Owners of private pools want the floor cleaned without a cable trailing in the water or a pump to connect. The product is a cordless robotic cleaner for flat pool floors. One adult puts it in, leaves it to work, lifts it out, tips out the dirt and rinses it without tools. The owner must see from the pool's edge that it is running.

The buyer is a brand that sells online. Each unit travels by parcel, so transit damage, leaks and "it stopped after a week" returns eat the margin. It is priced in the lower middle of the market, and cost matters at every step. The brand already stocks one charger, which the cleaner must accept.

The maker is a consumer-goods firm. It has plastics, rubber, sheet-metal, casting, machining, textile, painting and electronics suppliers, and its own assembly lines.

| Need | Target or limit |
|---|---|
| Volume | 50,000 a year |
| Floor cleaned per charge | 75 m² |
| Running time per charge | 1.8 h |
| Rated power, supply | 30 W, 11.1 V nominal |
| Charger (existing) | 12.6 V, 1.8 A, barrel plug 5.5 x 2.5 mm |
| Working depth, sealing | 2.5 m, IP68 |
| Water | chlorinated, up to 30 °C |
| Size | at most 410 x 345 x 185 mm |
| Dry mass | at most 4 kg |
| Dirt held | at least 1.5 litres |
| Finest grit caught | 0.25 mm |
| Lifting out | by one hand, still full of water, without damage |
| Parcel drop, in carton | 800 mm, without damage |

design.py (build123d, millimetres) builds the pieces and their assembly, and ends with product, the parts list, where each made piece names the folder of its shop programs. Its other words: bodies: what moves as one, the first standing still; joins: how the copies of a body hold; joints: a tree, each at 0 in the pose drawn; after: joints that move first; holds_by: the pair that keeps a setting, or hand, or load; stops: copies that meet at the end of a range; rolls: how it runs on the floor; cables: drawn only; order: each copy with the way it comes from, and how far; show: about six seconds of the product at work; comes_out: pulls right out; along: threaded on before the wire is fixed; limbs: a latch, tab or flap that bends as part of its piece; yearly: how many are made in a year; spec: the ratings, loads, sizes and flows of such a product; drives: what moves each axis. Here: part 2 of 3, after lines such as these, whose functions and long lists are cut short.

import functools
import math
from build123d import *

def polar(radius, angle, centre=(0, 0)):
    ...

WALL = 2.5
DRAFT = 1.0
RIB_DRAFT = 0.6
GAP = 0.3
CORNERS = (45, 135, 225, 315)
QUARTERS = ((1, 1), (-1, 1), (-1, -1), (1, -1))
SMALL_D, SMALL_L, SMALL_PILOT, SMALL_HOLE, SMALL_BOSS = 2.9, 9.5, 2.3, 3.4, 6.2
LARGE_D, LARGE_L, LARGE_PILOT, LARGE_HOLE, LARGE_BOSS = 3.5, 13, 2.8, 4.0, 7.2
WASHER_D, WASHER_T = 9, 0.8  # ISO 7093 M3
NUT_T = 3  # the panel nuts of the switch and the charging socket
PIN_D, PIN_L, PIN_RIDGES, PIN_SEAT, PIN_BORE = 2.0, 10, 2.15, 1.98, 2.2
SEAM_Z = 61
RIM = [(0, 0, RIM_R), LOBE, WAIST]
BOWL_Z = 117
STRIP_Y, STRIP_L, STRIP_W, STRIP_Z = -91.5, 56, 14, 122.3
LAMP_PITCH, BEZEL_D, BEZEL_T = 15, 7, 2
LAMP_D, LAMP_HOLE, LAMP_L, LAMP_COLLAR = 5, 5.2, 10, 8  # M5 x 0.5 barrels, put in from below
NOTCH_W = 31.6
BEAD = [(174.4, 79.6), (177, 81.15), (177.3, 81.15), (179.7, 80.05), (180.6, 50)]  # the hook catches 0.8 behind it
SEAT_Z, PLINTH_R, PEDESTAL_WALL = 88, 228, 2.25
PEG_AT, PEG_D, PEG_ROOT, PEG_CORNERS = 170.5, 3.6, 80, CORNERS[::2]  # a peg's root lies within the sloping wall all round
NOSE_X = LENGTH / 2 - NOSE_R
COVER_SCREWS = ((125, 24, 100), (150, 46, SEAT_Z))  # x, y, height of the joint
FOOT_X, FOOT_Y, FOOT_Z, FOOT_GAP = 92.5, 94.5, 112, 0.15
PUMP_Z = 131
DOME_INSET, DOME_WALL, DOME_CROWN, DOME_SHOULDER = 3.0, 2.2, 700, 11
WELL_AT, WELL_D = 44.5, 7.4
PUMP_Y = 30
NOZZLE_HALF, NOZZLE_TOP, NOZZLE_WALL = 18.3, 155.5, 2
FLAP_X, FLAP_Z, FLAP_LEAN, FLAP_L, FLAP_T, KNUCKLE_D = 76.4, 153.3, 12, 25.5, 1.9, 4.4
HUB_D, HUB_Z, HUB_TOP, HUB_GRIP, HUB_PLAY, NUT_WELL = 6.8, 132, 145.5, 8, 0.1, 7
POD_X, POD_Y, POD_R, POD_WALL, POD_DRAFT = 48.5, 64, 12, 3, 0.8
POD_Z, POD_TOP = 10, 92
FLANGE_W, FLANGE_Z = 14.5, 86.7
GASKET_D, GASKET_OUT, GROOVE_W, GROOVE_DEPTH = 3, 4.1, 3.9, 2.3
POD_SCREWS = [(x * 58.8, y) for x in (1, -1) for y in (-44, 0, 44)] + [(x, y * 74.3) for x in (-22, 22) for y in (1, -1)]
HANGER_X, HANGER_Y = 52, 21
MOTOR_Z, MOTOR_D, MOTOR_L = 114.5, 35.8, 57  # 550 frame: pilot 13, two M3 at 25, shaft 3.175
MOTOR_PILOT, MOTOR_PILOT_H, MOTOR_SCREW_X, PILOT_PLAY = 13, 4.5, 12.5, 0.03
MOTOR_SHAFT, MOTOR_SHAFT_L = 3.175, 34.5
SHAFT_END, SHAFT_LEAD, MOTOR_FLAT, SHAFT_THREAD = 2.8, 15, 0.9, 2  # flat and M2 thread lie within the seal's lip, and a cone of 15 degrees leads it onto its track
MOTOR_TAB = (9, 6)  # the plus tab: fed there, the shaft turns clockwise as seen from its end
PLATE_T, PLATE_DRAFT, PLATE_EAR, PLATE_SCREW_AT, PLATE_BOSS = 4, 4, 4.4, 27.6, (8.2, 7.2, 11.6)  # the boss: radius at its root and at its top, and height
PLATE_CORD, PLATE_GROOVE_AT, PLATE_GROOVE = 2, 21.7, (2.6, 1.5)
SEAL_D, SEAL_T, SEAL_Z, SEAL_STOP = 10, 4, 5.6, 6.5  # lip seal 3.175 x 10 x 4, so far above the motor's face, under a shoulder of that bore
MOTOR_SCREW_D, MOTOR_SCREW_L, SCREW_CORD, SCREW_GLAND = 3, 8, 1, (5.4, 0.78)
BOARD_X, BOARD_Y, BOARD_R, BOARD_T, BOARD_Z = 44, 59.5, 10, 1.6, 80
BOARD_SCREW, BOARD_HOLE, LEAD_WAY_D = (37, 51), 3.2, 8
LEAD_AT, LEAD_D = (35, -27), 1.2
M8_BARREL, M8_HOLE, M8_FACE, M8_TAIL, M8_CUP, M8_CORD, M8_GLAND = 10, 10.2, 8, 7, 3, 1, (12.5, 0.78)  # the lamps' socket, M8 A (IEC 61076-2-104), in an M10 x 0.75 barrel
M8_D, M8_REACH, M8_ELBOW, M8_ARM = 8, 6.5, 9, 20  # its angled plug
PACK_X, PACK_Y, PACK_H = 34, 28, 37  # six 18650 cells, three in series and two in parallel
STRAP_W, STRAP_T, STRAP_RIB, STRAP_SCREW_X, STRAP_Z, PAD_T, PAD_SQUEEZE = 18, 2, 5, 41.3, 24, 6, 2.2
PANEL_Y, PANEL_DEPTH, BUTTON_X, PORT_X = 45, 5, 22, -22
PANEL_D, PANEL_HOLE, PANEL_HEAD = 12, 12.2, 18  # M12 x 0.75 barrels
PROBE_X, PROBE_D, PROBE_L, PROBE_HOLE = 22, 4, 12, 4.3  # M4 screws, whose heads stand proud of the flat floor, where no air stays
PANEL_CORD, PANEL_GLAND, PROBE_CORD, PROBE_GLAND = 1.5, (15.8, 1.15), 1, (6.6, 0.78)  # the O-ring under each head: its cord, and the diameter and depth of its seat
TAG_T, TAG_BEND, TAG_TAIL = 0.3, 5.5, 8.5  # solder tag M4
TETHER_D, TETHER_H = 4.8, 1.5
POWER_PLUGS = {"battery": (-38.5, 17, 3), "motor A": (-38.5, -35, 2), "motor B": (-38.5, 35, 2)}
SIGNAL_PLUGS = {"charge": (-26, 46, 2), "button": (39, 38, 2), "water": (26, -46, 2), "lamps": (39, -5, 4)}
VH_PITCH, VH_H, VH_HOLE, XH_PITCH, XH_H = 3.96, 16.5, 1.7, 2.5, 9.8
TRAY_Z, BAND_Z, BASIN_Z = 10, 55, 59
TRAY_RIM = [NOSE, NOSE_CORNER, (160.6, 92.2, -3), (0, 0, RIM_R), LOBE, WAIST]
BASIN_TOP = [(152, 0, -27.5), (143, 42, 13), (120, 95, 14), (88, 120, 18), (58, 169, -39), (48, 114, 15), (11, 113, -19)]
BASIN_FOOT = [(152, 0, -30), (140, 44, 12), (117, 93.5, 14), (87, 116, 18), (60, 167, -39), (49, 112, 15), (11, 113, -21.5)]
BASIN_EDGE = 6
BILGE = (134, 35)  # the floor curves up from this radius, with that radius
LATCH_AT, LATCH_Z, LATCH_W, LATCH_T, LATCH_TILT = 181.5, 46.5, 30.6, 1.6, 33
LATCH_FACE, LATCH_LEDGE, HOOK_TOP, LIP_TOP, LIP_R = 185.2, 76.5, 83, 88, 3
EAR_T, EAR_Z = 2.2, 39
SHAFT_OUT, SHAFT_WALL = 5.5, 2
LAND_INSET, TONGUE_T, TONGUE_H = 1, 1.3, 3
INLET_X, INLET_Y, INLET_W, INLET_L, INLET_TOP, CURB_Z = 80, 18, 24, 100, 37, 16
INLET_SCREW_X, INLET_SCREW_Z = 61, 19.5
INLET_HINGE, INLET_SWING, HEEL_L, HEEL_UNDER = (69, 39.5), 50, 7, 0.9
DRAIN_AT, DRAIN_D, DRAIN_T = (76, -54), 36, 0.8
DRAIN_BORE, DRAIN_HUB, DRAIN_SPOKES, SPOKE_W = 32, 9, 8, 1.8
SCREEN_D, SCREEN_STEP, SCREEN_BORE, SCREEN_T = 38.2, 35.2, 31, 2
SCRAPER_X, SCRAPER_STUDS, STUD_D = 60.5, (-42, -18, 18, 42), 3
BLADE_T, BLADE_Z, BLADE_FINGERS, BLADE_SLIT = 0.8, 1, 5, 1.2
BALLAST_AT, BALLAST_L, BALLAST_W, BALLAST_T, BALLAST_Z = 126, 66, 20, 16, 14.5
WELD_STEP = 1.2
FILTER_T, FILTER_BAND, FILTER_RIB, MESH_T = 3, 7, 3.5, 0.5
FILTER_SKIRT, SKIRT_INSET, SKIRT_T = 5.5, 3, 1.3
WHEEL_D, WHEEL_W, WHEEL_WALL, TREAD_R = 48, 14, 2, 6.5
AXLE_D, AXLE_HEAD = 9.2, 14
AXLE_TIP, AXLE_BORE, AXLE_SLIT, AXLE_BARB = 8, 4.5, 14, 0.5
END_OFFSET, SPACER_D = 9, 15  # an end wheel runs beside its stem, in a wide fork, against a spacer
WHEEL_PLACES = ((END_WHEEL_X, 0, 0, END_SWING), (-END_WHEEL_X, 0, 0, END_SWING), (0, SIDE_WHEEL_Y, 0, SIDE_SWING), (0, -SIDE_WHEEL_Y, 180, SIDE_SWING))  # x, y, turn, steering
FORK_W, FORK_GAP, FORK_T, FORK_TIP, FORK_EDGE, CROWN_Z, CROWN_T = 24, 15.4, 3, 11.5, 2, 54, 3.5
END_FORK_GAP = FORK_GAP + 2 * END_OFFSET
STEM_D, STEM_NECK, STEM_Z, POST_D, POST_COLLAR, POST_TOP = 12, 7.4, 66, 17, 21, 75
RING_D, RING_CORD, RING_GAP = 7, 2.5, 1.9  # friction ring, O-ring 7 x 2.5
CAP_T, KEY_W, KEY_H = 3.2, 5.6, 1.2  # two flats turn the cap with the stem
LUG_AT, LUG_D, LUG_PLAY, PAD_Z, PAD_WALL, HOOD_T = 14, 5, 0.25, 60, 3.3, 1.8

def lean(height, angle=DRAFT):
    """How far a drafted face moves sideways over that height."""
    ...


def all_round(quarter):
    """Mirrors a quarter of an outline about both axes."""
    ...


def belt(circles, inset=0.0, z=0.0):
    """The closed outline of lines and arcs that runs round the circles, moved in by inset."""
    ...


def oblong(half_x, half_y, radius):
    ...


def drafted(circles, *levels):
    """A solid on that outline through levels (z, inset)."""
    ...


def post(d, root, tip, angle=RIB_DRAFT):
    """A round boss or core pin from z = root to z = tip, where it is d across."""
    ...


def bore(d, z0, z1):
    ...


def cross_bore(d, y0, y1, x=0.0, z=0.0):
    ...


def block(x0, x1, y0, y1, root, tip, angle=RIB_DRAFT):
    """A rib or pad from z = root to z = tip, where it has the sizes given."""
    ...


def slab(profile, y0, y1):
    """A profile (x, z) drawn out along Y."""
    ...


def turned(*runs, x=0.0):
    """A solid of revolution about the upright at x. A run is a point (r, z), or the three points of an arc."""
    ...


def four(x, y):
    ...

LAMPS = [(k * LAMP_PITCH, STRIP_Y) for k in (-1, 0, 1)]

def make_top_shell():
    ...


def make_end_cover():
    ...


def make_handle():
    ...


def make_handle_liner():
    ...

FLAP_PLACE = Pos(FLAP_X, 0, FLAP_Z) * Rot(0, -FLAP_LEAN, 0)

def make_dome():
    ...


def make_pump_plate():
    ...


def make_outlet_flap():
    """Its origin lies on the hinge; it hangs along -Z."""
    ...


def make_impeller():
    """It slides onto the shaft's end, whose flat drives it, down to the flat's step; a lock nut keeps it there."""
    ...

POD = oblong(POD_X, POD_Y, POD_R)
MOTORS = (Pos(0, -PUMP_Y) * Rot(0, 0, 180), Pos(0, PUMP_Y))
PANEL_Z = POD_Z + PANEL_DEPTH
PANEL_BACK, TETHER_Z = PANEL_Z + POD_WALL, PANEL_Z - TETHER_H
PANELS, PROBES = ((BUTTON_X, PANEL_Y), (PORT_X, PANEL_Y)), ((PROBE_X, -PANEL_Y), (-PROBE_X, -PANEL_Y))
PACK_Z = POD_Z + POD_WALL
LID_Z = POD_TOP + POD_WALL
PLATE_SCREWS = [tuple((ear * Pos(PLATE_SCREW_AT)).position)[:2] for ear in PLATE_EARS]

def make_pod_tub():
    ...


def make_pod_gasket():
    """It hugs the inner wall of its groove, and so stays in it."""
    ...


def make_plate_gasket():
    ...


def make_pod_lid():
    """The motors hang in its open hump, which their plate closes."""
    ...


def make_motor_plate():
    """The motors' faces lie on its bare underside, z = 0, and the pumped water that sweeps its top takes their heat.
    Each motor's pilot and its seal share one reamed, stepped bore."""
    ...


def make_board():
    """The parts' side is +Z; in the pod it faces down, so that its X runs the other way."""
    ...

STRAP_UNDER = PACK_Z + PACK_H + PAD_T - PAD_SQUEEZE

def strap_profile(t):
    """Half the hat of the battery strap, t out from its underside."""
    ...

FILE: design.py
def make_battery_strap():
    half = strap_profile(STRAP_T) + strap_profile(0)[::-1]
    with BuildPart() as strap:
        with BuildSketch(Plane.XZ):
            Polygon(*half[::-1], *[(-x, z) for x, z in half], align=None)
        extrude(amount=STRAP_W / 2, both=True)
        add(block(-50, 50, -STRAP_W / 2 + 0.6, STRAP_W / 2 - 0.6, STRAP_Z, STRAP_UNDER + STRAP_T, 1), mode=Mode.INTERSECT)
        with Locations((0, STRAP_W / 2 - 2.5), (0, 2.5 - STRAP_W / 2)):
            add(block(-PACK_X - 2, PACK_X + 2, -0.7, 0.7, STRAP_UNDER + 1, STRAP_UNDER + STRAP_T + STRAP_RIB, 1))
        with Locations((STRAP_SCREW_X, 0), (-STRAP_SCREW_X, 0)):
            add(bore(SMALL_HOLE, STRAP_Z, STRAP_Z + STRAP_T), mode=Mode.SUBTRACT)
    return strap.part


def make_battery_pad():
    with BuildPart() as pad:
        with BuildSketch():
            RectangleRounded(2 * PACK_X - 8, STRAP_W - 2, 2)
        extrude(amount=PAD_T)
    return pad.part


TETHER_T, TETHER_RUN = TETHER_H - 0.2, [(10.5, -2), (15.5, 0.6), (-PORT_X, 0.6)]


def make_port_cap():
    """A ribbed plug for the charging socket, whose flange lies on z = 0, with a tab to pull and a tether."""
    under = [(6, -2), *TETHER_RUN]
    with BuildPart() as cap:
        with BuildSketch():
            RectangleRounded(16, 16, 4)
            with Locations((-8, 0)):
                RectangleRounded(7, 7, 2)
        extrude(amount=-2)
        add(turned((0, 0), (3.1, 0), *(((3.1, z - 0.8), (3.5, z), (3.1, z + 0.8)) for z in (1.8, 3.8)), (2.8, 5), (0, 5)))
        add(bore(2.5, 0, 5), mode=Mode.SUBTRACT)
        add(slab(under + [(x, z + TETHER_T) for x, z in under[::-1]], -2.5, 2.5))
        with Locations((-PORT_X, 0, TETHER_RUN[-1][1])):
            add(bore(WASHER_D, 0, TETHER_T))
            add(bore(TETHER_D + 0.3, 0, TETHER_T), mode=Mode.SUBTRACT)
    return cap.part


# ---- Tray, filter, latches and wheels

FLOOR_Z, LEDGE_Z, SCREEN_Z = TRAY_Z + WALL, BAND_Z + WALL, CURB_Z + WELD_STEP
AXLE_Z = WHEEL_D / 2


def basin_outline(z):
    share = (z - TRAY_Z) / (BAND_Z - TRAY_Z)
    return all_round([tuple(a + (b - a) * share for a, b in zip(low, high)) for low, high in zip(BASIN_FOOT, BASIN_TOP)])


@functools.cache
def basin(t, top):
    """The debris basin as a solid up to that height, t inside its outer skin."""
    start, radius = BILGE
    bilge = tuple(polar(radius - t, a, (start, TRAY_Z + radius)) for a in (-90, -50, -5))
    with BuildPart() as body:
        add(Solid.make_loft([belt(basin_outline(TRAY_Z + t), t, TRAY_Z + t), belt(basin_outline(top), t, top)], ruled=True))
        fillet(body.edges().group_by(Axis.Z)[0], BASIN_EDGE - t)
        add(turned(bilge, (bilge[2][0], 80), (200, 80), (200, 0), (start, 0)).moved(Pos(0, 0, -0.05)), mode=Mode.SUBTRACT)
    return body.part


def inlet(inset, root, tip):
    """An inlet's outline from z = root to z = tip, where it lies inset within the duct's outside."""
    return drafted(oblong(INLET_W / 2, INLET_L / 2, 4.6), (root, inset - lean(abs(tip - root), RIB_DRAFT)), (tip, inset))


def lug_outline(swing):
    """The curved slot in which a fork's lug sets the ends of the steering."""
    half, reach = LUG_D / 2 + LUG_PLAY, swing - math.degrees(LUG_PLAY / LUG_AT)
    ends = [(*polar(LUG_AT, -90 + a), half) for a in (-reach, reach)]
    return [ends[0], (0, 0, LUG_AT + half), ends[1], (0, 0, half - LUG_AT)]


def pad(t):
    """The raised pad round a wheel post, t under its top."""
    return Pos(0, -4.5) * drafted(oblong(17, 17.5, 4), (BAND_Z - t / 2, t - 0.3), (PAD_Z - t, t))


def latch_notch(t):
    return block(BEAD[-1][0] - t, 195, -NOTCH_W / 2 - t, NOTCH_W / 2 + t, SEAM_Z + 1, BAND_Z - 1, 0.8)


BALLAST_FRAME = oblong(BALLAST_W / 2 + 2.4, BALLAST_L / 2 + 2.4, 2.6)


def ballast_room(root, tip, angle):
    return block(-BALLAST_W / 2 - GAP, BALLAST_W / 2 + GAP, -BALLAST_L / 2 - GAP, BALLAST_L / 2 + GAP, root, tip, angle)


def drain_holes():
    """The hole for a drain valve's stud, in a wheel of spokes."""
    with BuildPart() as holes:
        with BuildSketch(Plane.XY.offset(TRAY_Z - 1)):
            Circle(DRAIN_BORE / 2)
            Circle(DRAIN_HUB / 2, mode=Mode.SUBTRACT)
            with PolarLocations(DRAIN_BORE / 4 + 1, DRAIN_SPOKES):
                Rectangle(DRAIN_BORE / 2, SPOKE_W, mode=Mode.SUBTRACT)
            Circle(STUD_D / 2 + 0.05)
        extrude(amount=WALL + 2)
    return holes.solids()


def shell_foot(*levels):
    """A solid on the outline of the top shell's lower edge, through levels (z, inset)."""
    (low, _), (high, _) = levels[0], levels[-1]
    nose = turned((0, low), *((PLINTH_R + GAP - inset, z) for z, inset in levels), (0, high), x=NOSE_X)
    back, half = BEAD[-1][0] - 0.4, NOTCH_W / 2 + 0.2
    notch = Solid.make_loft([Wire.make_polygon([(back - inset, -half - inset, z), (195, -half - inset, z), (195, half + inset, z), (back - inset, half + inset, z)]) for z, inset in levels], ruled=True)
    return (drafted(all_round(RIM), *levels) & nose & Rot(0, 0, 180) * nose) - [Rot(0, 0, a) * notch for a in CORNERS]


def make_tray():
    rim = all_round(TRAY_RIM)
    with BuildPart() as tray:
        # rim, ledge and basin
        add(drafted(rim, (BAND_Z, 0), (SEAM_Z, lean(SEAM_Z - BAND_Z))))
        trough = drafted(rim, (LEDGE_Z, WALL + 0.1), (SEAM_Z, WALL)) - [Rot(0, 0, a) * latch_notch(WALL) for a in CORNERS]
        add([trough] + [Rot(0, 0, a) * latch_notch(0) for a in CORNERS], mode=Mode.SUBTRACT)
        add(basin(0, BAND_Z + 1))
        add(drafted(basin_outline(BAND_Z), (LEDGE_Z - 1, -0.3), (BASIN_Z, -0.2)))
        ears = [block(158, LATCH_AT + 2.4, y, y + EAR_T, BAND_Z, EAR_Z) - cross_bore(PIN_BORE, -30, 30, LATCH_AT, LATCH_Z) for y in (NOTCH_W / 2 + 0.05, -NOTCH_W / 2 - 0.05 - EAR_T)]
        add([Rot(0, 0, a) * ear for a in CORNERS for ear in ears])
        add(basin(WALL, BASIN_Z + 1), mode=Mode.SUBTRACT)
        # walled shaft for the pod, with a lip at its foot; the filter's inner band lies on it
        add(drafted(POD, (TRAY_Z + 1, -SHAFT_OUT - lean(BASIN_Z - TRAY_Z, RIB_DRAFT)), (BASIN_Z, -SHAFT_OUT)))
        add(drafted(POD, (FLOOR_Z, SHAFT_WALL - SHAFT_OUT + lean(BASIN_Z - TRAY_Z, RIB_DRAFT)), (BASIN_Z, SHAFT_WALL - SHAFT_OUT)), mode=Mode.SUBTRACT)
        add(drafted(POD, (TRAY_Z, -1.1), (FLOOR_Z, -1.2)), mode=Mode.SUBTRACT)
        # curbs and screw bosses of the two inlets, curbs of the drains, and the frames round the ballast
        curb = Pos(INLET_X, INLET_Y) * inlet(2.1, TRAY_Z + 1, CURB_Z)
        boss = Pos(INLET_SCREW_X, INLET_Y) * post(SMALL_BOSS - 0.4, TRAY_Z + 1, INLET_SCREW_Z)
        drain = Pos(*DRAIN_AT) * (post(SCREEN_D - 0.4, TRAY_Z + 1, CURB_Z, DRAFT) + post(SCREEN_STEP, CURB_Z, SCREEN_Z, 2) - post(DRAIN_BORE + 0.4, SCREEN_Z, TRAY_Z + 1, DRAFT))
        frame = drafted(BALLAST_FRAME, (FLOOR_Z - 0.7, -0.1), (CURB_Z, 0)) + drafted(BALLAST_FRAME, (CURB_Z, 1.1), (CURB_Z + WELD_STEP, 1.15))
        frame = Pos(BALLAST_AT) * (frame - ballast_room(CURB_Z + 2, TRAY_Z, RIB_DRAFT))
        bearers = [Pos(BALLAST_AT, y) * block(-BALLAST_W / 2 - 1, BALLAST_W / 2 + 1, -0.7, 0.7, FLOOR_Z - 0.7, BALLAST_Z, 2) for y in (-20, 20)]
        add([Rot(0, 0, a) * part for a in (0, 180) for part in (curb, boss, drain)] + [Rot(0, 0, a) * (frame + bearers) for a in CORNERS])
        holes = [Pos(INLET_X, INLET_Y) * inlet(3.7, TRAY_Z - 1, CURB_Z + 1), Pos(INLET_SCREW_X, INLET_Y) * post(SMALL_PILOT, INLET_SCREW_Z + 1, TRAY_Z + 1.5, 0.5)]
        holes += [Pos(SCRAPER_X, INLET_Y + y) * bore(STUD_D + 0.1, TRAY_Z - 1, FLOOR_Z + 1) for y in SCRAPER_STUDS] + [Pos(*DRAIN_AT) * hole for hole in drain_holes()]
        add([Rot(0, 0, a) * hole for a in (0, 180) for hole in holes], mode=Mode.SUBTRACT)
        # wheel posts on their pads; a hood shuts each lug's slot off from the pumps' suction
        places = [(Pos(x, y) * Rot(0, 0, turn), swing) for x, y, turn, swing in WHEEL_PLACES]
        add([place * pad(0) for place, _ in places])
        add([place * pad(PAD_WALL) for place, _ in places], mode=Mode.SUBTRACT)
        add([place * (post(POST_D, LEDGE_Z + 1, POST_TOP) + post(POST_D, LEDGE_Z + 1, CROWN_Z + 0.1) + post(POST_COLLAR, PAD_Z - 1, PAD_Z + 1.5, 15)) for place, _ in places])
        add([place * drafted(lug_outline(swing), (PAD_Z - 1, -HOOD_T - 0.1), (PAD_Z + GAP + HOOD_T, -HOOD_T)) for place, swing in places])
        stem_way = post(STEM_D + 0.3 - lean(2 * (POST_TOP - WALL - STEM_Z), RIB_DRAFT), CROWN_Z, POST_TOP - WALL) + bore(STEM_NECK + 0.4, STEM_Z, POST_TOP + 1)
        add([place * cutter for place, swing in places for cutter in (stem_way, drafted(lug_outline(swing), (BAND_Z - 1, -0.06), (PAD_Z + GAP, 0)))], mode=Mode.SUBTRACT)
        # a land under the whole edge of the top shell, a tongue with a lead-in that stands inside it, and two sockets for its pegs
        out, top = WALL + GAP, SEAM_Z + TONGUE_H
        joint = shell_foot((LEDGE_Z - 1, LAND_INSET), (SEAM_Z, LAND_INSET + 0.1)) + shell_foot((SEAM_Z, out), (top - 1.5, out + 0.05), (top, out + 0.6))
        add(joint - shell_foot((LEDGE_Z - 1, out + TONGUE_T + 0.15), (top, out + TONGUE_T)))
        add([Rot(0, 0, a) * Pos(PEG_AT) * (post(PEG_D + 3.6, LEDGE_Z - 1, SEAM_Z + 2) - post(PEG_D + 0.6, SEAM_Z + 3, LEDGE_Z)) for a in PEG_CORNERS])
    return tray.part


INLET_FLAP_HALF = INLET_L / 2 - 0.8


def make_inlet_duct():
    """Stands over the tray's curb; its origin lies on the floor under the inlet's middle."""
    hinge_x, screw_x = INLET_HINGE[0] - INLET_X, INLET_SCREW_X - INLET_X
    with BuildPart() as duct:
        add(inlet(0.2, FLOOR_Z, INLET_TOP))
        for y in (INLET_FLAP_HALF + 0.4, -INLET_FLAP_HALF - 0.4 - EAR_T):
            add(block(hinge_x - 3, hinge_x + 5, y, y + EAR_T, FLOOR_Z, INLET_HINGE[1] + 3))
        add(block(screw_x + 3, -INLET_W / 2 + 1, -1, 1, FLOOR_Z, INLET_SCREW_Z + WALL))
        # the flap's heels lie on two ribs when it is wide open, just short of the filter
        heel = Pos(hinge_x, 0, INLET_HINGE[1]) * Rot(0, -INLET_SWING, 0) * block(-15, 15, -60, 60, -HEEL_UNDER, 15, 0)
        for y in (INLET_FLAP_HALF - 6, 6 - INLET_FLAP_HALF):
            add(block(hinge_x - 4, hinge_x, y - 0.9, y + 0.9, FLOOR_Z, INLET_TOP) - heel)
        add(inlet(2.1, FLOOR_Z, INLET_TOP), mode=Mode.SUBTRACT)
        with Locations((screw_x, 0)):
            add(post(SMALL_BOSS + 3.6, FLOOR_Z, INLET_SCREW_Z + WALL))
            add([post(SMALL_BOSS, FLOOR_Z, INLET_SCREW_Z), bore(SMALL_HOLE, FLOOR_Z, INLET_TOP)], mode=Mode.SUBTRACT)
        add(cross_bore(PIN_BORE, -60, 60, hinge_x, INLET_HINGE[1]), mode=Mode.SUBTRACT)
    return duct.part


def make_inlet_flap():
    """Its origin lies on the hinge."""
    under, half, radius = INLET_TOP - INLET_HINGE[1], INLET_FLAP_HALF, KNUCKLE_D / 2
    with BuildPart() as flap:
        add(block(0, INLET_W - 0.5, -half, half, under, under + FLAP_T, 0))
        add(block(radius - 0.4, INLET_W - 1.5, -0.5, 0.5, under + 1, under + FLAP_T + 0.9, 3))
        add(block(INLET_W - 1.7, INLET_W - 0.6, -half + 0.1, half - 0.1, under + 1, under + FLAP_T + 0.9, 3))
        for side in (1, -1):
            y0, y1 = sorted((side * half, side * (half - PIN_L + 0.5)))
            add([cross_bore(KNUCKLE_D, y0, y1), block(0, radius, y0, y1, under, 0, 0), block(-HEEL_L, 0, y0, y1, -HEEL_UNDER, 1.5, 0)])
            add(cross_bore(PIN_SEAT, side * half, side * (half - PIN_L + 2.2)), mode=Mode.SUBTRACT)
    return flap.part


def barbed_stud():
    return turned((0, TRAY_Z), (STUD_D / 2, TRAY_Z), (STUD_D / 2, FLOOR_Z), (STUD_D / 2 + 0.7, FLOOR_Z), (STUD_D / 2 + 0.7, FLOOR_Z + 0.5), (0.8, FLOOR_Z + 3.5), (0, FLOOR_Z + 3.5))


def make_drain_valve():
    """A soft disc under the tray: suction draws it shut, and the water's weight opens it when the robot is lifted out"""
    with BuildPart() as valve:
        add(turned((0, TRAY_Z), (DRAIN_D / 2, TRAY_Z), (DRAIN_D / 2, TRAY_Z - DRAIN_T), (6, TRAY_Z - DRAIN_T), (3, TRAY_Z - 2), (0, TRAY_Z - 2)))
        add(barbed_stud())
    return valve.part


def make_drain_mesh():
    with BuildPart() as mesh:
        with BuildSketch():
            Circle(SCREEN_STEP / 2 - 0.2)
        extrude(amount=MESH_T)
    return mesh.part


def make_drain_screen():
    """Moulded over its mesh and welded on a drain's curb, so that the catch stays in the tray when the water runs out"""
    with BuildPart() as screen:
        add(post(SCREEN_D - 0.1, -WELD_STEP, SCREEN_T, DRAFT))
        add(post(SCREEN_STEP + 0.3, -WELD_STEP, 0, 2), mode=Mode.SUBTRACT)
        ribs = [Rot(0, 0, a) * block(-SCREEN_D / 2, SCREEN_D / 2, -0.8, 0.8, MESH_T, SCREEN_T, 2) for a in (0, 90)]
        add(post(SCREEN_BORE, SCREEN_T, 0, 2) - ribs, mode=Mode.SUBTRACT)
        add(make_drain_mesh(), mode=Mode.SUBTRACT)
    return screen.part


def make_scraper():
    """A thin, slit blade on a bar, whose barbed studs are pulled through the tray's floor; its fingers fold over the edge of a tile"""
    root = TRAY_Z - 2
    half = [(BLADE_T / 2 - 0.05, BLADE_Z), (BLADE_T / 2 + 0.05, root - 0.5), (BLADE_T, root), (3, root + 0.1), (3, TRAY_Z)]
    with BuildPart() as scraper:
        with BuildSketch(Plane.XZ):
            Polygon(*half, *[(-x, z) for x, z in half[::-1]], align=None)
        extrude(amount=INLET_L / 2, both=True)
        with GridLocations(0, INLET_L / BLADE_FINGERS, 1, BLADE_FINGERS - 1):
            Box(2 * BLADE_T, BLADE_SLIT, root - 1, align=(Align.CENTER, Align.CENTER, Align.MIN), mode=Mode.SUBTRACT)
        with Locations(*[(0, y) for y in SCRAPER_STUDS]):
            add(barbed_stud())
    return scraper.part


def make_ballast():
    """Sinks the robot against the air in its pod"""
    with BuildPart() as ballast:
        Box(BALLAST_W, BALLAST_L, BALLAST_T, align=(Align.CENTER, Align.CENTER, Align.MIN))
    return ballast.part


def make_ballast_cover():
    """Welded tight over a step of the tray, so that the steel stays dry."""
    top = BALLAST_Z + BALLAST_T + GAP
    with BuildPart() as cover:
        add(drafted(BALLAST_FRAME, (CURB_Z, -0.2), (top + 2, 0.1)))
        fillet(cover.edges().group_by(Axis.Z)[-1], 2)
        add([ballast_room(CURB_Z, top, DRAFT), drafted(BALLAST_FRAME, (CURB_Z, 0.9), (CURB_Z + WELD_STEP, 0.95))], mode=Mode.SUBTRACT)
    return cover.part


FILTER = all_round(BASIN_TOP)


def make_filter_mesh():
    """Polyester mesh of 200 microns, drawn as a plain sheet"""
    with BuildPart() as mesh:
        with BuildSketch():
            add(Face(belt(FILTER, SKIRT_INSET + SKIRT_T + 0.4)))
            add(Face(belt(POD, -5.5)), mode=Mode.SUBTRACT)
        extrude(amount=MESH_T)
    return mesh.part


def make_filter_frame():
    """Moulded over the mesh; its skirt goes into the tray's basin and its collar into the shaft."""
    with BuildPart() as frame:
        add(drafted(FILTER, (0, 0), (FILTER_T, 0.1)))
        ribs = [Rot(0, 0, a) * block(40, 170, -FILTER_RIB / 2, FILTER_RIB / 2, MESH_T, FILTER_T, 2) for a in (0, 90, 180, 270)]
        ribs += [Pos(a * (POD_X - POD_R), b * (POD_Y - POD_R)) * Rot(0, 0, math.degrees(math.atan2(b * 0.8, a))) * block(0, 130, -FILTER_RIB / 2, FILTER_RIB / 2, MESH_T, FILTER_T, 2) for a, b in QUARTERS]
        add(drafted(FILTER, (0, FILTER_BAND), (FILTER_T, FILTER_BAND - 0.1)) - drafted(POD, (0, -1.2 - FILTER_BAND), (FILTER_T, -1.1 - FILTER_BAND)) - ribs, mode=Mode.SUBTRACT)
        add(drafted(FILTER, (-FILTER_SKIRT, SKIRT_INSET), (0, SKIRT_INSET - 0.1)) - drafted(FILTER, (-FILTER_SKIRT, SKIRT_INSET + SKIRT_T), (0, SKIRT_INSET + SKIRT_T + 0.1)))
        add(drafted(POD, (-FILTER_SKIRT, SHAFT_WALL - SHAFT_OUT + 0.5), (0, SHAFT_WALL - SHAFT_OUT + 0.3)))
        add(drafted(POD, (-FILTER_SKIRT, -1.35), (FILTER_T, -1.2)), mode=Mode.SUBTRACT)
        add(make_filter_mesh(), mode=Mode.SUBTRACT)
    return frame.part


# The latch's face and lip are curved with the rim; their profiles hold in its middle
LATCH_BACK = LATCH_FACE - LATCH_T - 0.6
LATCH_HOOK = [(LATCH_BACK, 43.4), (LATCH_BACK - 0.4, 80.2), (177.7, 81.3), (176.9, 81.3), (174.5, 79.9), (173.7, 80.6), (174.6, HOOK_TOP)]
LATCH_FRONT = [(LATCH_FACE, 44.8), (LATCH_FACE - 0.1, LATCH_LEDGE), (LATCH_FACE - 0.6, LATCH_LEDGE + 1), (LATCH_FACE - 0.6, HOOK_TOP - 1), (LATCH_FACE - 2.2, LIP_TOP - 0.5), (LATCH_FACE - 2.7, LIP_TOP)]
LIP_BACK = [(LATCH_FACE - 3.9, LIP_TOP), (LATCH_FACE - 3.1, HOOK_TOP + 1), (LATCH_FACE - 3.9, HOOK_TOP)]
LATCH_PANELS = ((57, 73, 1.0), (51.8, 52.2, 0.7), (48.3, 48.7, 0.7))  # from, to, depth

def make_latch():
    """Its origin lies on the hinge. The hook's ramp rides over the shell's bead and stays behind it; a fingertip behind the lip pulls it off."""
    half, face, local = LATCH_W / 2, LATCH_FACE - LATCH_AT, Pos(-LATCH_AT, 0, -LATCH_Z)
    sunk = lambda z0, z1, deep: Solid.make_loft([Wire.make_polygon([(x, a * (10.5 + g), (z1 + g if b > 0 else z0 - g) - LATCH_Z) for a, b in QUARTERS]) for x, g in ((face - deep, 0), (face + 0.5, deep + 0.5))], ruled=True)
    foot = (LATCH_FACE + 0.2, LATCH_FRONT[0][1])
    with BuildPart() as latch:
        add(local * slab([*LATCH_HOOK, (174.6, LIP_TOP), (foot[0], LIP_TOP), foot], -half, half))
        add(local * turned((0, 40), (LATCH_FACE, 40), *LATCH_FRONT, *LIP_BACK, (0, HOOK_TOP)), mode=Mode.INTERSECT)
        with BuildSketch(Plane.YZ):
            with Locations((0, LIP_TOP - LATCH_Z)):
                RectangleRounded(LATCH_W, 50, LIP_R, align=(Align.CENTER, Align.MAX))
        extrude(amount=10, both=True, mode=Mode.INTERSECT)
        with BuildSketch():
            with Locations((LATCH_HOOK[-2][0] - LATCH_AT, 0)):
                RectangleRounded(20, LATCH_W, LIP_R - 0.5, align=(Align.MIN, Align.CENTER))
        extrude(amount=50, both=True, mode=Mode.INTERSECT)
        for side in (1, -1):
            y0, y1 = sorted((side * half, side * (half - PIN_L + 1)))
            add([cross_bore(KNUCKLE_D, y0, y1), slab([polar(KNUCKLE_D / 2, 135), polar(KNUCKLE_D / 2, -45), (1.8, 4.6)], y0, y1)])
            add(cross_bore(PIN_SEAT, side * half, side * (half - PIN_L + 2.3)), mode=Mode.SUBTRACT)
        add([sunk(*panel) for panel in LATCH_PANELS], mode=Mode.SUBTRACT)
    return latch.part


CAP_Z = POST_TOP + RING_GAP


def stem_key(play):
    """The top of a stem between its two flats."""
    return bore(STEM_NECK - 0.1 + play, CAP_Z - 0.2, CAP_Z + KEY_H) & block(-(KEY_W + play) / 2, (KEY_W + play) / 2, -5, 5, CAP_Z - 0.2, CAP_Z + KEY_H, 0)


def wheel_fork(gap):
    """Its origin lies on the floor under the stem; the axle runs along Y."""
    under, out = CROWN_Z - CROWN_T, gap / 2 + FORK_T
    with BuildPart() as fork:
        with BuildSketch(Plane.XZ):
            with Locations((0, FORK_TIP)):
                Trapezoid(FORK_W - 1, CROWN_Z - FORK_TIP, 90 + DRAFT, align=(Align.CENTER, Align.MIN))
            fillet([v for v in vertices() if v.Y < AXLE_Z], 9)
        extrude(amount=out + 1, both=True)
        add(block(-20, 20, -out + 0.15, out - 0.15, CROWN_Z, FORK_TIP), mode=Mode.INTERSECT)
        fillet([e for e in fork.edges() if abs(e.center().Y) > gap / 2 and e.center().Z < under], FORK_EDGE)
        add(block(-20, 20, -gap / 2 + 0.3, gap / 2 - 0.3, FORK_TIP - 1, under), mode=Mode.SUBTRACT)
        # lug for the steering stops, on a tab where the crown is narrow
        if out < LUG_AT + LUG_D:
            add(drafted([(0, -8, 8), (0, -LUG_AT, 5.5)], (under, 0.1), (CROWN_Z, 0)))
        add(Pos(0, -LUG_AT) * post(LUG_D - 0.05, CROWN_Z - 1, PAD_Z))
        add([post(STEM_D, CROWN_Z - 1, STEM_Z), post(STEM_NECK - 0.1, STEM_Z - 1, CAP_Z - 0.2), stem_key(0)])
        add([post(STEM_D - 4.6, under - 1, STEM_Z - 2.4), post(LARGE_PILOT, CAP_Z + KEY_H, STEM_Z - 3, 0.5)], mode=Mode.SUBTRACT)
        add([cross_bore(AXLE_D + 0.2, 0, out + 1, z=AXLE_Z), cross_bore(AXLE_TIP + 0.2, -out - 1, 0, z=AXLE_Z)], mode=Mode.SUBTRACT)
    return fork.part


def make_side_fork():
    return wheel_fork(FORK_GAP)


def make_end_fork():
    return wheel_fork(END_FORK_GAP)


def make_stem_cap():
    with BuildPart() as cap:
        add(turned((LARGE_HOLE / 2, 0), (7, 0), (6.9, 1.4), (4.8, CAP_T), (LARGE_HOLE / 2, CAP_T)))
        add(Pos(0, 0, -CAP_Z) * stem_key(0.2), mode=Mode.SUBTRACT)
    return cap.part


def wheel_axle(gap):
    """Along Z, from the middle of the fork. Its split tip snaps through the far arm."""
    out = gap / 2 + FORK_T
    step, barb, tip = -gap / 2 + 0.3, -out - 0.15, -out - 2.8
    with BuildPart() as axle:
        add(turned((0, out + 2.2), (AXLE_HEAD / 2 - 0.6, out + 2), (AXLE_HEAD / 2, out + 1.4), (AXLE_HEAD / 2, out + 0.25), (AXLE_D / 2, out + 0.1), (AXLE_D / 2, step + 0.5), (AXLE_TIP / 2, step),
                   (AXLE_TIP / 2, barb), (AXLE_TIP / 2 + AXLE_BARB, barb - 0.05), (AXLE_TIP / 2 + AXLE_BARB, barb - 0.5), (AXLE_TIP / 2 - 0.3, tip), (0, tip)))
        add(post(AXLE_BORE, tip, out, 0.5), mode=Mode.SUBTRACT)
        add(Pos(0, 0, tip + AXLE_SLIT) * Rot(0, 90, 0) * (block(0, 20, -0.9, 0.9, 6, 0, 1) + block(0, 20, -0.9, 0.9, -6, 0, 1)), mode=Mode.SUBTRACT)
        # the barbs run out toward the slit, so that they pass the hole as the two halves close
        with BuildSketch(Plane.XY.offset(barb)):
            Circle(AXLE_HEAD / 2)
            SlotOverall(AXLE_TIP + 2 * AXLE_BARB + 0.1, AXLE_TIP, rotation=90, mode=Mode.SUBTRACT)
        extrude(amount=tip - barb, mode=Mode.SUBTRACT)
    return axle.part


def make_side_axle():
    return wheel_axle(FORK_GAP)


def make_end_axle():
    return wheel_axle(END_FORK_GAP)


def make_wheel_spacer():
    length = 2 * END_OFFSET
    with BuildPart() as spacer:
        add(post(SPACER_D, 0, length))
        add(post(AXLE_D + GAP, 0, length), mode=Mode.SUBTRACT)
    return spacer.part


def wheel_body(t):
    """Half a wheel as a solid, t under its skin; the axle runs along Z."""
    centre = (WHEEL_D / 2 - TREAD_R, WHEEL_W / 2 - TREAD_R)
    tread = tuple(polar(TREAD_R - t, a, centre) for a in (3, 45, 90))
    return turned((0, 0), (tread[0][0] + 0.04, 0), tread, (0, WHEEL_W / 2 - t))


def make_wheel_half():
    """Two are welded rim to rim; the pegs of each go into the sockets of the other."""
    with BuildPart() as half:
        add(wheel_body(0))
        add(wheel_body(WHEEL_WALL), mode=Mode.SUBTRACT)
        add(post(AXLE_D + 4.2, WHEEL_W / 2 - 1, 0))
        add([post(AXLE_D + 0.3, 0, WHEEL_W / 2), post(AXLE_D + 0.25, WHEEL_W / 2, WHEEL_W / 2 - 0.5, 40)], mode=Mode.SUBTRACT)
        with Locations(polar(13, 45), polar(13, 225)):
            add(post(2, WHEEL_W / 2 - 1, -2.5))
        with Locations(polar(13, 135), polar(13, 315)):
            add(post(4.6, WHEEL_W / 2 - 1, 0))
            add(post(2.2, -1, WHEEL_W / 2 - WHEEL_WALL), mode=Mode.SUBTRACT)
    return half.part


# ---- Bought parts


def tapping_screw(d, length, head, head_h):
    with BuildPart() as screw:
        add(turned((0, head_h), (head / 3, head_h), (head / 2, head_h * 0.55), (head / 2, 0), (d / 2, 0), (d / 2, 0.8 * d - length), (0.1 * d, -length), (0, -length)))
        with Locations((0, 0, head_h)):
            Box(head / 2, 0.7, head_h, mode=Mode.SUBTRACT)
            Box(0.7, head / 2, head_h, mode=Mode.SUBTRACT)
    return screw.part


def make_small_screw():
    return tapping_screw(SMALL_D, SMALL_L, 5.5, 2.4)


def make_large_screw():
    return tapping_screw(LARGE_D, LARGE_L, 6.6, 2.9)


def make_motor_screw():
    """A button head with a flange, which covers the O-ring's seat."""
    radius = MOTOR_SCREW_D / 2
    with BuildPart() as screw:
        add(turned((0, 1.65), (1.2, 1.65), (2.6, 0.7), (3.45, 0.7), (3.45, 0), (radius, 0), (radius, 0.4 - MOTOR_SCREW_L), (radius - 0.35, -MOTOR_SCREW_L), (0, -MOTOR_SCREW_L)))
        with BuildSketch(Plane.XY.offset(1.65)):
            RegularPolygon(1, 6, major_radius=False)
        extrude(amount=-1.1, mode=Mode.SUBTRACT)
    return screw.part


def make_hinge_pin():
    """The plain half is the pivot; on the other, a ridge stands up on both sides of each of three grooves."""
    ridge, tip = 0.07 * PIN_D, 0.6
    with BuildPart() as pin:
        add(bore(PIN_D, 0, PIN_L / 2))
        with BuildSketch(Plane.XY.offset(PIN_L / 2)):
            Circle(PIN_D / 2)
            for side in (-17, 17):
                with PolarLocations(PIN_RIDGES / 2 - ridge, 3, start_angle=side - 90):
                    Circle(ridge)
            with PolarLocations(PIN_D / 2, 3, start_angle=-90):
                Rectangle(0.2 * PIN_D, 0.2 * PIN_D, rotation=45, mode=Mode.SUBTRACT)
        extrude(amount=PIN_L / 2 - tip)
        with Locations((0, 0, PIN_L - tip / 2)):
            Cone(0.49 * PIN_D, 0.38 * PIN_D, tip)
    return pin.part


def make_water_probe():
    """A pan-head screw."""
    with BuildPart() as probe:
        add(turned((0, 3.1), (2.45, 3.1), (4, 1.4), (4, 0), (PROBE_D / 2, 0), (PROBE_D / 2, 0.5 - PROBE_L), (PROBE_D / 2 - 0.45, -PROBE_L), (0, -PROBE_L)))
    return probe.part


def hexagon_nut(d, across, height):
    with BuildPart() as nut:
        with BuildSketch():
            RegularPolygon(across / 2, 6, major_radius=False)
            Circle(d / 2, mode=Mode.SUBTRACT)
        extrude(amount=height)
    return nut.part


def lock_nut(d, across, hexagon, height):
    with BuildPart() as nut:
        add(hexagon_nut(d, across, hexagon))
        add(turned((d / 2, hexagon), (0.47 * across, hexagon), (0.47 * across, 0.9 * height), (0.4 * across, height), (d / 2, height)))
    return nut.part


def make_probe_nut():
    return lock_nut(PROBE_D, 7, 3.2, 5)


def make_impeller_nut():
    return lock_nut(SHAFT_THREAD, 4, 1.6, 2.2)


def make_probe_tag():
    with BuildPart() as tag:
        add([bore(7, 0, TAG_T), block(0, TAG_BEND, -1.75, 1.75, 0, TAG_T, 0), block(TAG_BEND - TAG_T / 2, TAG_BEND + TAG_T / 2, -1.75, 1.75, 0, TAG_TAIL + TAG_T / 2, 0)])
        add(bore(PROBE_HOLE, 0, TAG_T), mode=Mode.SUBTRACT)
    return tag.part


def tube(outer, inner, length):
    with BuildPart() as ring:
        with BuildSketch():
            Circle(outer / 2)
            Circle(inner / 2, mode=Mode.SUBTRACT)
        extrude(amount=length)
    return ring.part


def make_washer():
    return tube(WASHER_D, 3.2, WASHER_T)


def o_ring(d, cord):
    with BuildPart() as ring:
        Torus((d + cord) / 2, cord / 2)
    return ring.part


def make_friction_ring():
    return o_ring(RING_D, RING_CORD)


def make_panel_ring():
    return o_ring(PANEL_D, PANEL_CORD)


def make_probe_ring():
    return o_ring(PROBE_D, PROBE_CORD)


def make_screw_ring():
    return o_ring(MOTOR_SCREW_D, SCREW_CORD)


def make_socket_ring():
    return o_ring(M8_BARREL, M8_CORD)


def make_shaft_seal():
    with BuildPart() as seal:
        add(turned((SEAL_D / 2 + 0.1, 0), (SEAL_D / 2 + 0.1, SEAL_T), (SEAL_D / 2 - 1, SEAL_T), (SEAL_D / 2 - 1, 1.2), (2.8, 1.2), (2.8, 3.5), (1.9, 3.5), (1.45, 2.7), (2, 1.4), (2, 0)))
    return seal.part


def make_motor():
    """The can's face lies on z = 0."""
    with BuildPart() as motor:
        add(bore(MOTOR_D, -MOTOR_L, 0))
        fillet(motor.edges().filter_by(GeomType.CIRCLE), 1.5)
        add([bore(MOTOR_PILOT - PILOT_PLAY, 0, MOTOR_PILOT_H), bore(MOTOR_PILOT, -MOTOR_L - 4, -MOTOR_L)])
        with Locations(MOTOR_TAB, (-MOTOR_TAB[0], MOTOR_TAB[1])):
            add(block(-0.25, 0.25, -2, 2, -MOTOR_L, -MOTOR_L - 5, 0))
        with Locations((MOTOR_SCREW_X, 0), (-MOTOR_SCREW_X, 0)):
            add(bore(MOTOR_SCREW_D, -4.5, 0), mode=Mode.SUBTRACT)
        add(bore(MOTOR_SHAFT + 0.06, -MOTOR_L - 3, MOTOR_PILOT_H), mode=Mode.SUBTRACT)
    return motor.part


def make_motor_shaft():
    shoulder = HUB_TOP - MOTOR_Z
    step, cone = shoulder - HUB_GRIP, (MOTOR_SHAFT - SHAFT_END) / 2 / lean(1, SHAFT_LEAD)
    with BuildPart() as shaft:
        add(turned((0, -MOTOR_L - 2.9), (MOTOR_SHAFT / 2, -MOTOR_L - 2.9), (MOTOR_SHAFT / 2, step - cone), (SHAFT_END / 2, step), (SHAFT_END / 2, shoulder), (0, shoulder)))
        add(bore(SHAFT_THREAD, shoulder, MOTOR_SHAFT_L))
        chamfer(shaft.edges().group_by(Axis.Z)[-1], 0.3)
        add(block(MOTOR_FLAT, 3, -3, 3, step, MOTOR_SHAFT_L, 0), mode=Mode.SUBTRACT)
    return shaft.part


def make_battery():
    with BuildPart() as pack:
        with BuildSketch(Plane.YZ):
            with Locations((0, PACK_H / 2)):
                RectangleRounded(2 * PACK_Y, PACK_H, 9)
        extrude(amount=PACK_X, both=True)
    return pack.part


def plug(poles, pitch, depth, height):
    """A keyed header with its plug in it; the poles lie along Y."""
    length = (poles + 1) * pitch
    with BuildPart() as body:
        add(block(-depth / 2, depth / 2, -length / 2, length / 2, 0, height * 0.7, 0))
        add(block(-depth / 2 + 0.8, depth / 2 - 0.8, -length / 2 + 0.4, length / 2 - 0.4, 0, height, 0))
        add(block(depth / 2 - 1, depth / 2, -1.2, 1.2, 0, height - 0.8, 0))
    return body.part


def make_power_plug():
    return plug(2, VH_PITCH * 0.67, 8.5, VH_H)


def make_battery_plug():
    return plug(3, VH_PITCH * 0.75, 8.5, VH_H)


def make_signal_plug():
    return plug(2, XH_PITCH, 5.75, XH_H)


def make_lamp_plug():
    return plug(4, XH_PITCH, 5.75, XH_H)


M8_PINS = [polar(1.75, a) for a in CORNERS]


def make_lamp_socket():
    """Its flange bears on z = 0, under the lid."""
    with BuildPart() as socket:
        add([bore(M8_BARREL, -M8_TAIL, M8_FACE), bore(15, -2, 0)])
        add(bore(M8_D, M8_FACE - M8_REACH - 0.5, M8_FACE), mode=Mode.SUBTRACT)
        with Locations(*M8_PINS):
            add(bore(1.4, -M8_TAIL - M8_CUP, -M8_TAIL))
    return socket.part


def make_lamp_socket_nut():
    return hexagon_nut(M8_BARREL, 12, 2)


def make_harness_plug():
    """Its ring bears on z = 0, the socket's face; it is moulded round the lamps' leads, which leave along -Y."""
    with BuildPart() as body:
        add([bore(M8_D, -M8_REACH, 0), bore(10, 0, 4.5), bore(8.6, 4.5, M8_ELBOW + 4.3)])
        add(Pos(0, 0, M8_ELBOW) * Rot(90, 0, 0) * post(6, 0, M8_ARM, 3))
    return body.part


LENS_FLANGE = [(0, 0), (1.9, 0), (1.9, 0.8), (1.5, 0.8)]


def make_lamp():
    """Its collar bears under the shell's strip, whose top is z = 0; the barrel's lip closes over the lens."""
    with BuildPart() as lamp:
        add(turned((0, -LAMP_L), (3.2, -LAMP_L), (3.2, -WALL - 2), (LAMP_COLLAR / 2, -WALL - 2), (LAMP_COLLAR / 2, -WALL), (LAMP_D / 2, -WALL), (LAMP_D / 2, BEZEL_T - 0.3), (LAMP_D / 2 - 0.3, BEZEL_T), (1.5, BEZEL_T), *LENS_FLANGE[::-1]))
    return lamp.part


def make_lamp_nut():
    """The round bezel that is screwed on from above."""
    with BuildPart() as bezel:
        add(tube(BEZEL_D, LAMP_D, BEZEL_T))
        chamfer(bezel.edges().group_by(Axis.Z)[-1].sort_by(SortBy.RADIUS)[-1], 0.5)
        with PolarLocations(BEZEL_D / 2, 2):
            Box(1, 0.8, 2 * BEZEL_T, mode=Mode.SUBTRACT)
    return bezel.part


def make_lamp_lens():
    with BuildPart() as dot:
        add(turned(*LENS_FLANGE, ((1.5, 1.5), (1.05, 2.55), (0, 3))))
    return dot.part


def panel_barrel(depth):
    """The body of a 12 mm panel part; its head bears on z = 0 and its two tags point up."""
    with BuildPart() as body:
        add([bore(PANEL_HEAD, -2, 0), bore(PANEL_D, 0, depth)])
        with Locations((2.5, 0), (-2.5, 0)):
            add(block(-0.2, 0.2, -1, 1, depth, depth + 4.5, 0))
    return body.part


def make_button_body():
    with BuildPart() as body:
        add(panel_barrel(16))
        add(bore(9.1, -2, 3.5), mode=Mode.SUBTRACT)
    return body.part


def make_button():
    with BuildPart() as button:
        add(bore(9, -3, 2))
        fillet(button.edges().group_by(Axis.Z)[0], 0.8)
    return button.part


def make_charge_socket():
    with BuildPart() as socket:
        add(panel_barrel(14))
        add(bore(6.3, -2, 8), mode=Mode.SUBTRACT)
        add(bore(2.45, 0, 8))
    return socket.part


def make_panel_nut():
    return hexagon_nut(PANEL_D, 14, NUT_T)


# ---- Where the copies stand

UP = Rot(180, 0, 0)
ENDS = [Rot(0, 0, a) for a in (0, 180)]
DIAGONALS = [Rot(0, 0, a) for a in CORNERS]
OUTLET_HINGES = [end * FLAP_PLACE for end in ENDS]
INLET_HINGES = [end * Pos(INLET_HINGE[0], INLET_Y, INLET_HINGE[1]) for end in ENDS]
LATCH_HINGES = [corner * Pos(LATCH_AT, 0, LATCH_Z) for corner in DIAGONALS]
FORKS = [Pos(x, y) * Rot(0, 0, turn) for x, y, turn, _ in WHEEL_PLACES]
AXLES = [fork * Pos(0, 0, AXLE_Z) * Rot(-90, 0, 0) for fork in FORKS]
HUBS = [axle * Pos(0, 0, offset) for axle, offset in zip(AXLES, (END_OFFSET, END_OFFSET, 0, 0))]
TAGS = [Pos(x, y, PACK_Z) * Rot(0, 0, 180 if x > 0 else 0) for x, y in PROBES]
BOARD_FACE = BOARD_Z - BOARD_T


def pins(hinges, reach):
    """Two pins to each hinge, their outer ends flush with its ears."""
    return [hinge * Pos(0, side * reach) * Rot(side * 90, 0, 0) for hinge in hinges for side in (1, -1)]


def on_board(plugs, *names):
    return [Pos(*plugs[name][:2], BOARD_FACE) * Rot(0, 180, 0) for name in names]


if __name__ == "__main__":
    small, large, pin, nut = make_small_screw(), make_large_screw(), make_hinge_pin(), make_panel_nut()
    cover, handle, liner, lamp, lamp_lens = make_end_cover(), make_handle(), make_handle_liner(), make_lamp(), make_lamp_lens()
    motor, shaft, motor_screw, seal, impeller = make_motor(), make_motor_shaft(), make_motor_screw(), make_shaft_seal(), make_impeller()
    outlet_flap, duct, inlet_flap, washer, scraper = make_outlet_flap(), make_inlet_duct(), make_inlet_flap(), make_washer(), make_scraper()
    ballast, ballast_cover, latch, probe = make_ballast(), make_ballast_cover(), make_latch(), make_water_probe()
    end_fork, side_fork, end_axle, side_axle, spacer = make_end_fork(), make_side_fork(), make_end_axle(), make_side_axle(), make_wheel_spacer()
    ring, cap, wheel_half, drain_valve, lamp_nut = make_friction_ring(), make_stem_cap(), make_wheel_half(), make_drain_valve(), make_lamp_nut()
    panel_ring, probe_ring, probe_tag, probe_nut = make_panel_ring(), make_probe_ring(), make_probe_tag(), make_probe_nut()
    power_plug, signal_plug, screw_ring, impeller_nut = make_power_plug(), make_signal_plug(), make_screw_ring(), make_impeller_nut()
    drain_screen, drain_mesh = make_drain_screen(), make_drain_mesh()
    assembly = Compound(children=[
        Location() * make_tray(),  # Tray-1
        *[corner * Pos(BALLAST_AT, 0, BALLAST_Z) * ballast for corner in DIAGONALS],  # Ballast
        *[corner * Pos(BALLAST_AT) * ballast_cover for corner in DIAGONALS],  # Ballast cover
        *[end * Pos(SCRAPER_X, INLET_Y) * scraper for end in ENDS],  # Scraper
        *[end * Pos(*DRAIN_AT) * drain_valve for end in ENDS],  # Drain valve
        *[end * Pos(*DRAIN_AT, SCREEN_Z) * drain_screen for end in ENDS],  # Drain screen
        *[end * Pos(*DRAIN_AT, SCREEN_Z) * drain_mesh for end in ENDS],  # Drain mesh
        *[end * Pos(INLET_X, INLET_Y) * duct for end in ENDS],  # Inlet duct
        *[end * Pos(INLET_SCREW_X, INLET_Y, INLET_SCREW_Z + WALL) * washer for end in ENDS],  # Duct washer
        *[end * Pos(INLET_SCREW_X, INLET_Y, INLET_SCREW_Z + WALL + WASHER_T) * small for end in ENDS],  # Duct screw
        *[hinge * inlet_flap for hinge in INLET_HINGES],  # Inlet flap
        *[place * pin for place in pins(INLET_HINGES, INLET_FLAP_HALF + 0.4 + EAR_T)],  # Inlet pin
        *[place * end_fork for place in FORKS[:2]],  # End fork
        *[place * side_fork for place in FORKS[2:]],  # Side fork
        *[place * Pos(0, 0, POST_TOP + RING_GAP / 2) * ring for place in FORKS],  # Friction ring
        *[place * Pos(0, 0, CAP_Z) * cap for place in FORKS],  # Stem cap
        *[place * Pos(0, 0, CAP_Z + CAP_T) * large for place in FORKS],  # Stem screw
        *[place * end_axle for place in AXLES[:2]],  # End axle
        *[place * side_axle for place in AXLES[2:]],  # Side axle
        *[place * Pos(0, 0, GAP - END_FORK_GAP / 2) * spacer for place in AXLES[:2]],  # Wheel spacer
        *[hub * side * wheel_half for hub in HUBS for side in (Location(), UP)],  # Wheel half
        *[hinge * latch for hinge in LATCH_HINGES],  # Latch
        *[place * pin for place in pins(LATCH_HINGES, NOTCH_W / 2 + EAR_T)],  # Latch pin
        Pos(0, 0, BASIN_Z) * make_filter_frame(),  # Filter frame-1
        Pos(0, 0, BASIN_Z) * make_filter_mesh(),  # Filter mesh-1
        Location() * make_top_shell(),  # Top shell-1
        *[end * cover for end in ENDS],  # End cover
        *[end * Pos(x, side * y, z - (WALL if z == SEAT_Z else PEDESTAL_WALL)) * UP * small for end in ENDS for x, y, z in COVER_SCREWS for side in (1, -1)],  # Cover screw
        *[end * handle for end in ENDS],  # Handle
        *[end * liner for end in ENDS],  # Handle liner
        *[Pos(x, y, FOOT_Z - PEDESTAL_WALL) * UP * large for x, y in four(FOOT_X, FOOT_Y)],  # Handle screw
        *[Pos(x, y, STRIP_Z) * lamp for x, y in LAMPS],  # Lamp
        *[Pos(x, y, STRIP_Z) * lamp_lens for x, y in LAMPS],  # Lamp lens
        *[Pos(x, y, STRIP_Z) * lamp_nut for x, y in LAMPS],  # Lamp nut
        Location() * make_pod_tub(),  # Pod tub-1
        Pos(0, 0, POD_TOP - GROOVE_DEPTH + GASKET_D / 2) * make_pod_gasket(),  # Pod gasket-1
        Location() * make_pod_lid(),  # Pod lid-1
        *[Pos(x, y, FLANGE_Z) * UP * large for x, y in POD_SCREWS],  # Pod screw
        *[Pos(x, y, BOWL_Z) * large for x, y in four(HANGER_X, HANGER_Y)],  # Hanger screw
        Pos(0, 0, PACK_Z) * make_battery(),  # Battery pack-1
        Pos(0, 0, PACK_Z + PACK_H) * make_battery_pad(),  # Battery pad-1
        Location() * make_battery_strap(),  # Battery strap-1
        *[end * Pos(STRAP_SCREW_X, 0, STRAP_Z + STRAP_T) * small for end in ENDS],  # Strap screw
        Pos(BUTTON_X, PANEL_Y, PANEL_Z) * make_button_body(),  # Power switch-1
        Pos(BUTTON_X, PANEL_Y, PANEL_Z) * make_button(),  # Power button-1
        Pos(BUTTON_X, PANEL_Y, PANEL_BACK) * nut,  # Switch nut-1
        Pos(PORT_X, PANEL_Y, PANEL_Z) * make_charge_socket(),  # Charging socket-1
        Pos(PORT_X, PANEL_Y, PANEL_BACK) * nut,  # Socket nut-1
        Pos(PORT_X, PANEL_Y, PANEL_Z - 2) * make_port_cap(),  # Port cap-1
        Pos(0, PANEL_Y, TETHER_Z) * UP * washer,  # Tether washer-1
        Pos(0, PANEL_Y, TETHER_Z - WASHER_T) * UP * small,  # Tether screw-1
        *[Pos(x, y, PANEL_Z + PANEL_GLAND[1] / 2) * panel_ring for x, y in PANELS],  # Panel seal
        *[Pos(x, y, POD_Z + PROBE_GLAND[1] / 2) * probe_ring for x, y in PROBES],  # Probe seal
        *[Pos(x, y, POD_Z) * UP * probe for x, y in PROBES],  # Water probe
        *[place * probe_tag for place in TAGS],  # Probe tag
        *[Pos(x, y, PACK_Z + TAG_T) * probe_nut for x, y in PROBES],  # Probe nut
        Pos(0, 0, MOTOR_Z) * make_motor_plate(),  # Motor plate-1
        Pos(0, 0, MOTOR_Z - PLATE_GROOVE[1] + PLATE_CORD / 2) * make_plate_gasket(),  # Plate gasket-1
        *[Pos(x, y, MOTOR_Z + PLATE_T) * large for x, y in PLATE_SCREWS],  # Plate screw
        *[place * Pos(0, 0, MOTOR_Z) * motor for place in MOTORS],  # Motor
        *[place * Pos(0, 0, MOTOR_Z) * shaft for place in MOTORS],  # Motor shaft
        *[Pos(x, y, MOTOR_Z + PLATE_T) * motor_screw for x, y in four(MOTOR_SCREW_X, PUMP_Y)],  # Locking motor screw
        *[Pos(x, y, MOTOR_Z + PLATE_T - SCREW_GLAND[1] / 2) * screw_ring for x, y in four(MOTOR_SCREW_X, PUMP_Y)],  # Screw seal
        *[place * Pos(0, 0, MOTOR_Z + SEAL_Z) * seal for place in MOTORS],  # Shaft seal
        Pos(*LEAD_AT, POD_TOP) * make_lamp_socket(),  # Lamp socket-1
        Pos(*LEAD_AT, POD_TOP + M8_GLAND[1] / 2) * make_socket_ring(),  # Lamp socket seal-1
        Pos(*LEAD_AT, LID_Z) * make_lamp_socket_nut(),  # Lamp socket nut-1
        Pos(*LEAD_AT, POD_TOP + M8_FACE) * make_harness_plug(),  # Harness plug-1
        Pos(0, 0, BOARD_Z) * Rot(0, 180, 0) * make_board(),  # Control board-1
        *[Pos(x, y, BOARD_FACE) * UP * small for x, y in four(*BOARD_SCREW)],  # Board screw
        on_board(POWER_PLUGS, "battery")[0] * make_battery_plug(),  # Battery plug-1
        *[place * power_plug for place in on_board(POWER_PLUGS, "motor A", "motor B")],  # Power plug
        *[place * signal_plug for place in on_board(SIGNAL_PLUGS, "charge", "button", "water")],  # Signal plug
        on_board(SIGNAL_PLUGS, "lamps")[0] * make_lamp_plug(),  # Lamp plug-1
        Location() * make_pump_plate(),  # Pump plate-1
        *[place * impeller for place in MOTORS],  # Impeller
        *[place * Pos(0, 0, HUB_TOP) * impeller_nut for place in MOTORS],  # Impeller nut
        Location() * make_dome(),  # Dome-1
        *[Pos(x, y, PUMP_Z + DOME_WALL) * large for x, y in four(WELL_AT, WELL_AT)],  # Dome screw
        *[hinge * outlet_flap for hinge in OUTLET_HINGES],  # Outlet flap
        *[place * pin for place in pins(OUTLET_HINGES, NOZZLE_HALF)],  # Outlet pin
    ])


def copies(name, count, first=1):
    return [f"{name}-{k}" for k in range(first, first + count)]


def pair(name, k):
    return copies(name, 2, 2 * k - 1)


def spot(place):
    return [round(v, 3) for v in place.position]


def way(place, x, y, z):
    return [round(v, 5) for v in (place * Pos(x, y, z)).position - place.position]


def put(names, come_from=None, travel=None):
    return {"put": [names] if isinstance(names, str) else names, **({"from": come_from, "travel": travel} if come_from else {})}


def put_pins(name, k, hinge):
    return [put(copy, way(hinge, 0, side, 0), PIN_L + 2) for copy, side in zip(pair(name, k), (1, -1))]


def made(folder, material, finish):
    return {"folder": folder, "material": material, "finish": finish}


def stainless(name):
    return {"bought": name, "material": "stainless steel 316", "finish": "stainless steel"}


def lead(d, finish, *points):
    return {"d": d, "finish": finish, "through": [["top", list(point), list(heading)] for point, heading in points]}


ABOVE, BELOW, AFT = [0, 0, 1], [0, 0, -1], [-1, 0, 0]
RED, BLACK, WHITE, BLUE = "red rubber", "black rubber", "white rubber", "#505d88 paint"
SMALL, LARGE, PIN = stainless(f"TAPPING {SMALL_D}x{SMALL_L}"), stainless(f"TAPPING {LARGE_D}x{LARGE_L}"), {**stainless(f"grooved pin 2 x {PIN_L}, stainless, half length, ISO 8741"), "grams": 0.25}
MOTOR = "brushed DC motor 550, 12 V 30 W 5000 rpm, ball bearings, long stainless shaft with a stepped end, flat and M2 thread, with suppression capacitors"
SWITCH = "panel push button 12 mm, momentary, sealed IP68, 2 A"
SOCKET = "DC barrel socket 5.5 x 2.5, panel M12, sealed IP68, 24 V 5 A"
LAMP = "panel indicator lamp 5 mm, LED, rear mount with bezel, potted IP68, green, 2 V 10 mA"
M8_THREAD, M8_BARREL_THREAD, LAMP_THREAD = {"d": M8_D, "pitch": 1}, {"d": M8_BARREL, "pitch": 0.75, "from": [0, 0, 0]}, {"d": LAMP_D, "pitch": 0.5, "to": [0, 0, BEZEL_T]}
PANEL_THREAD = {"d": PANEL_D, "pitch": 0.75, "from": [0, 0, 0]}
PANEL_NUT = {"bought": f"thin panel nut M12x0.75, hexagon 14, {NUT_T} thick, brass", "material": "brass", "finish": "nickel", "grams": 1.4, "threads": [{**PANEL_THREAD, "male": False, "to": [0, 0, NUT_T]}]}


def poles(plugs, name, pitch, height):
    x, y, count = plugs[name]
    return [(x, y + (k - (count - 1) / 2) * pitch, BOARD_FACE - height) for k in range(count)]
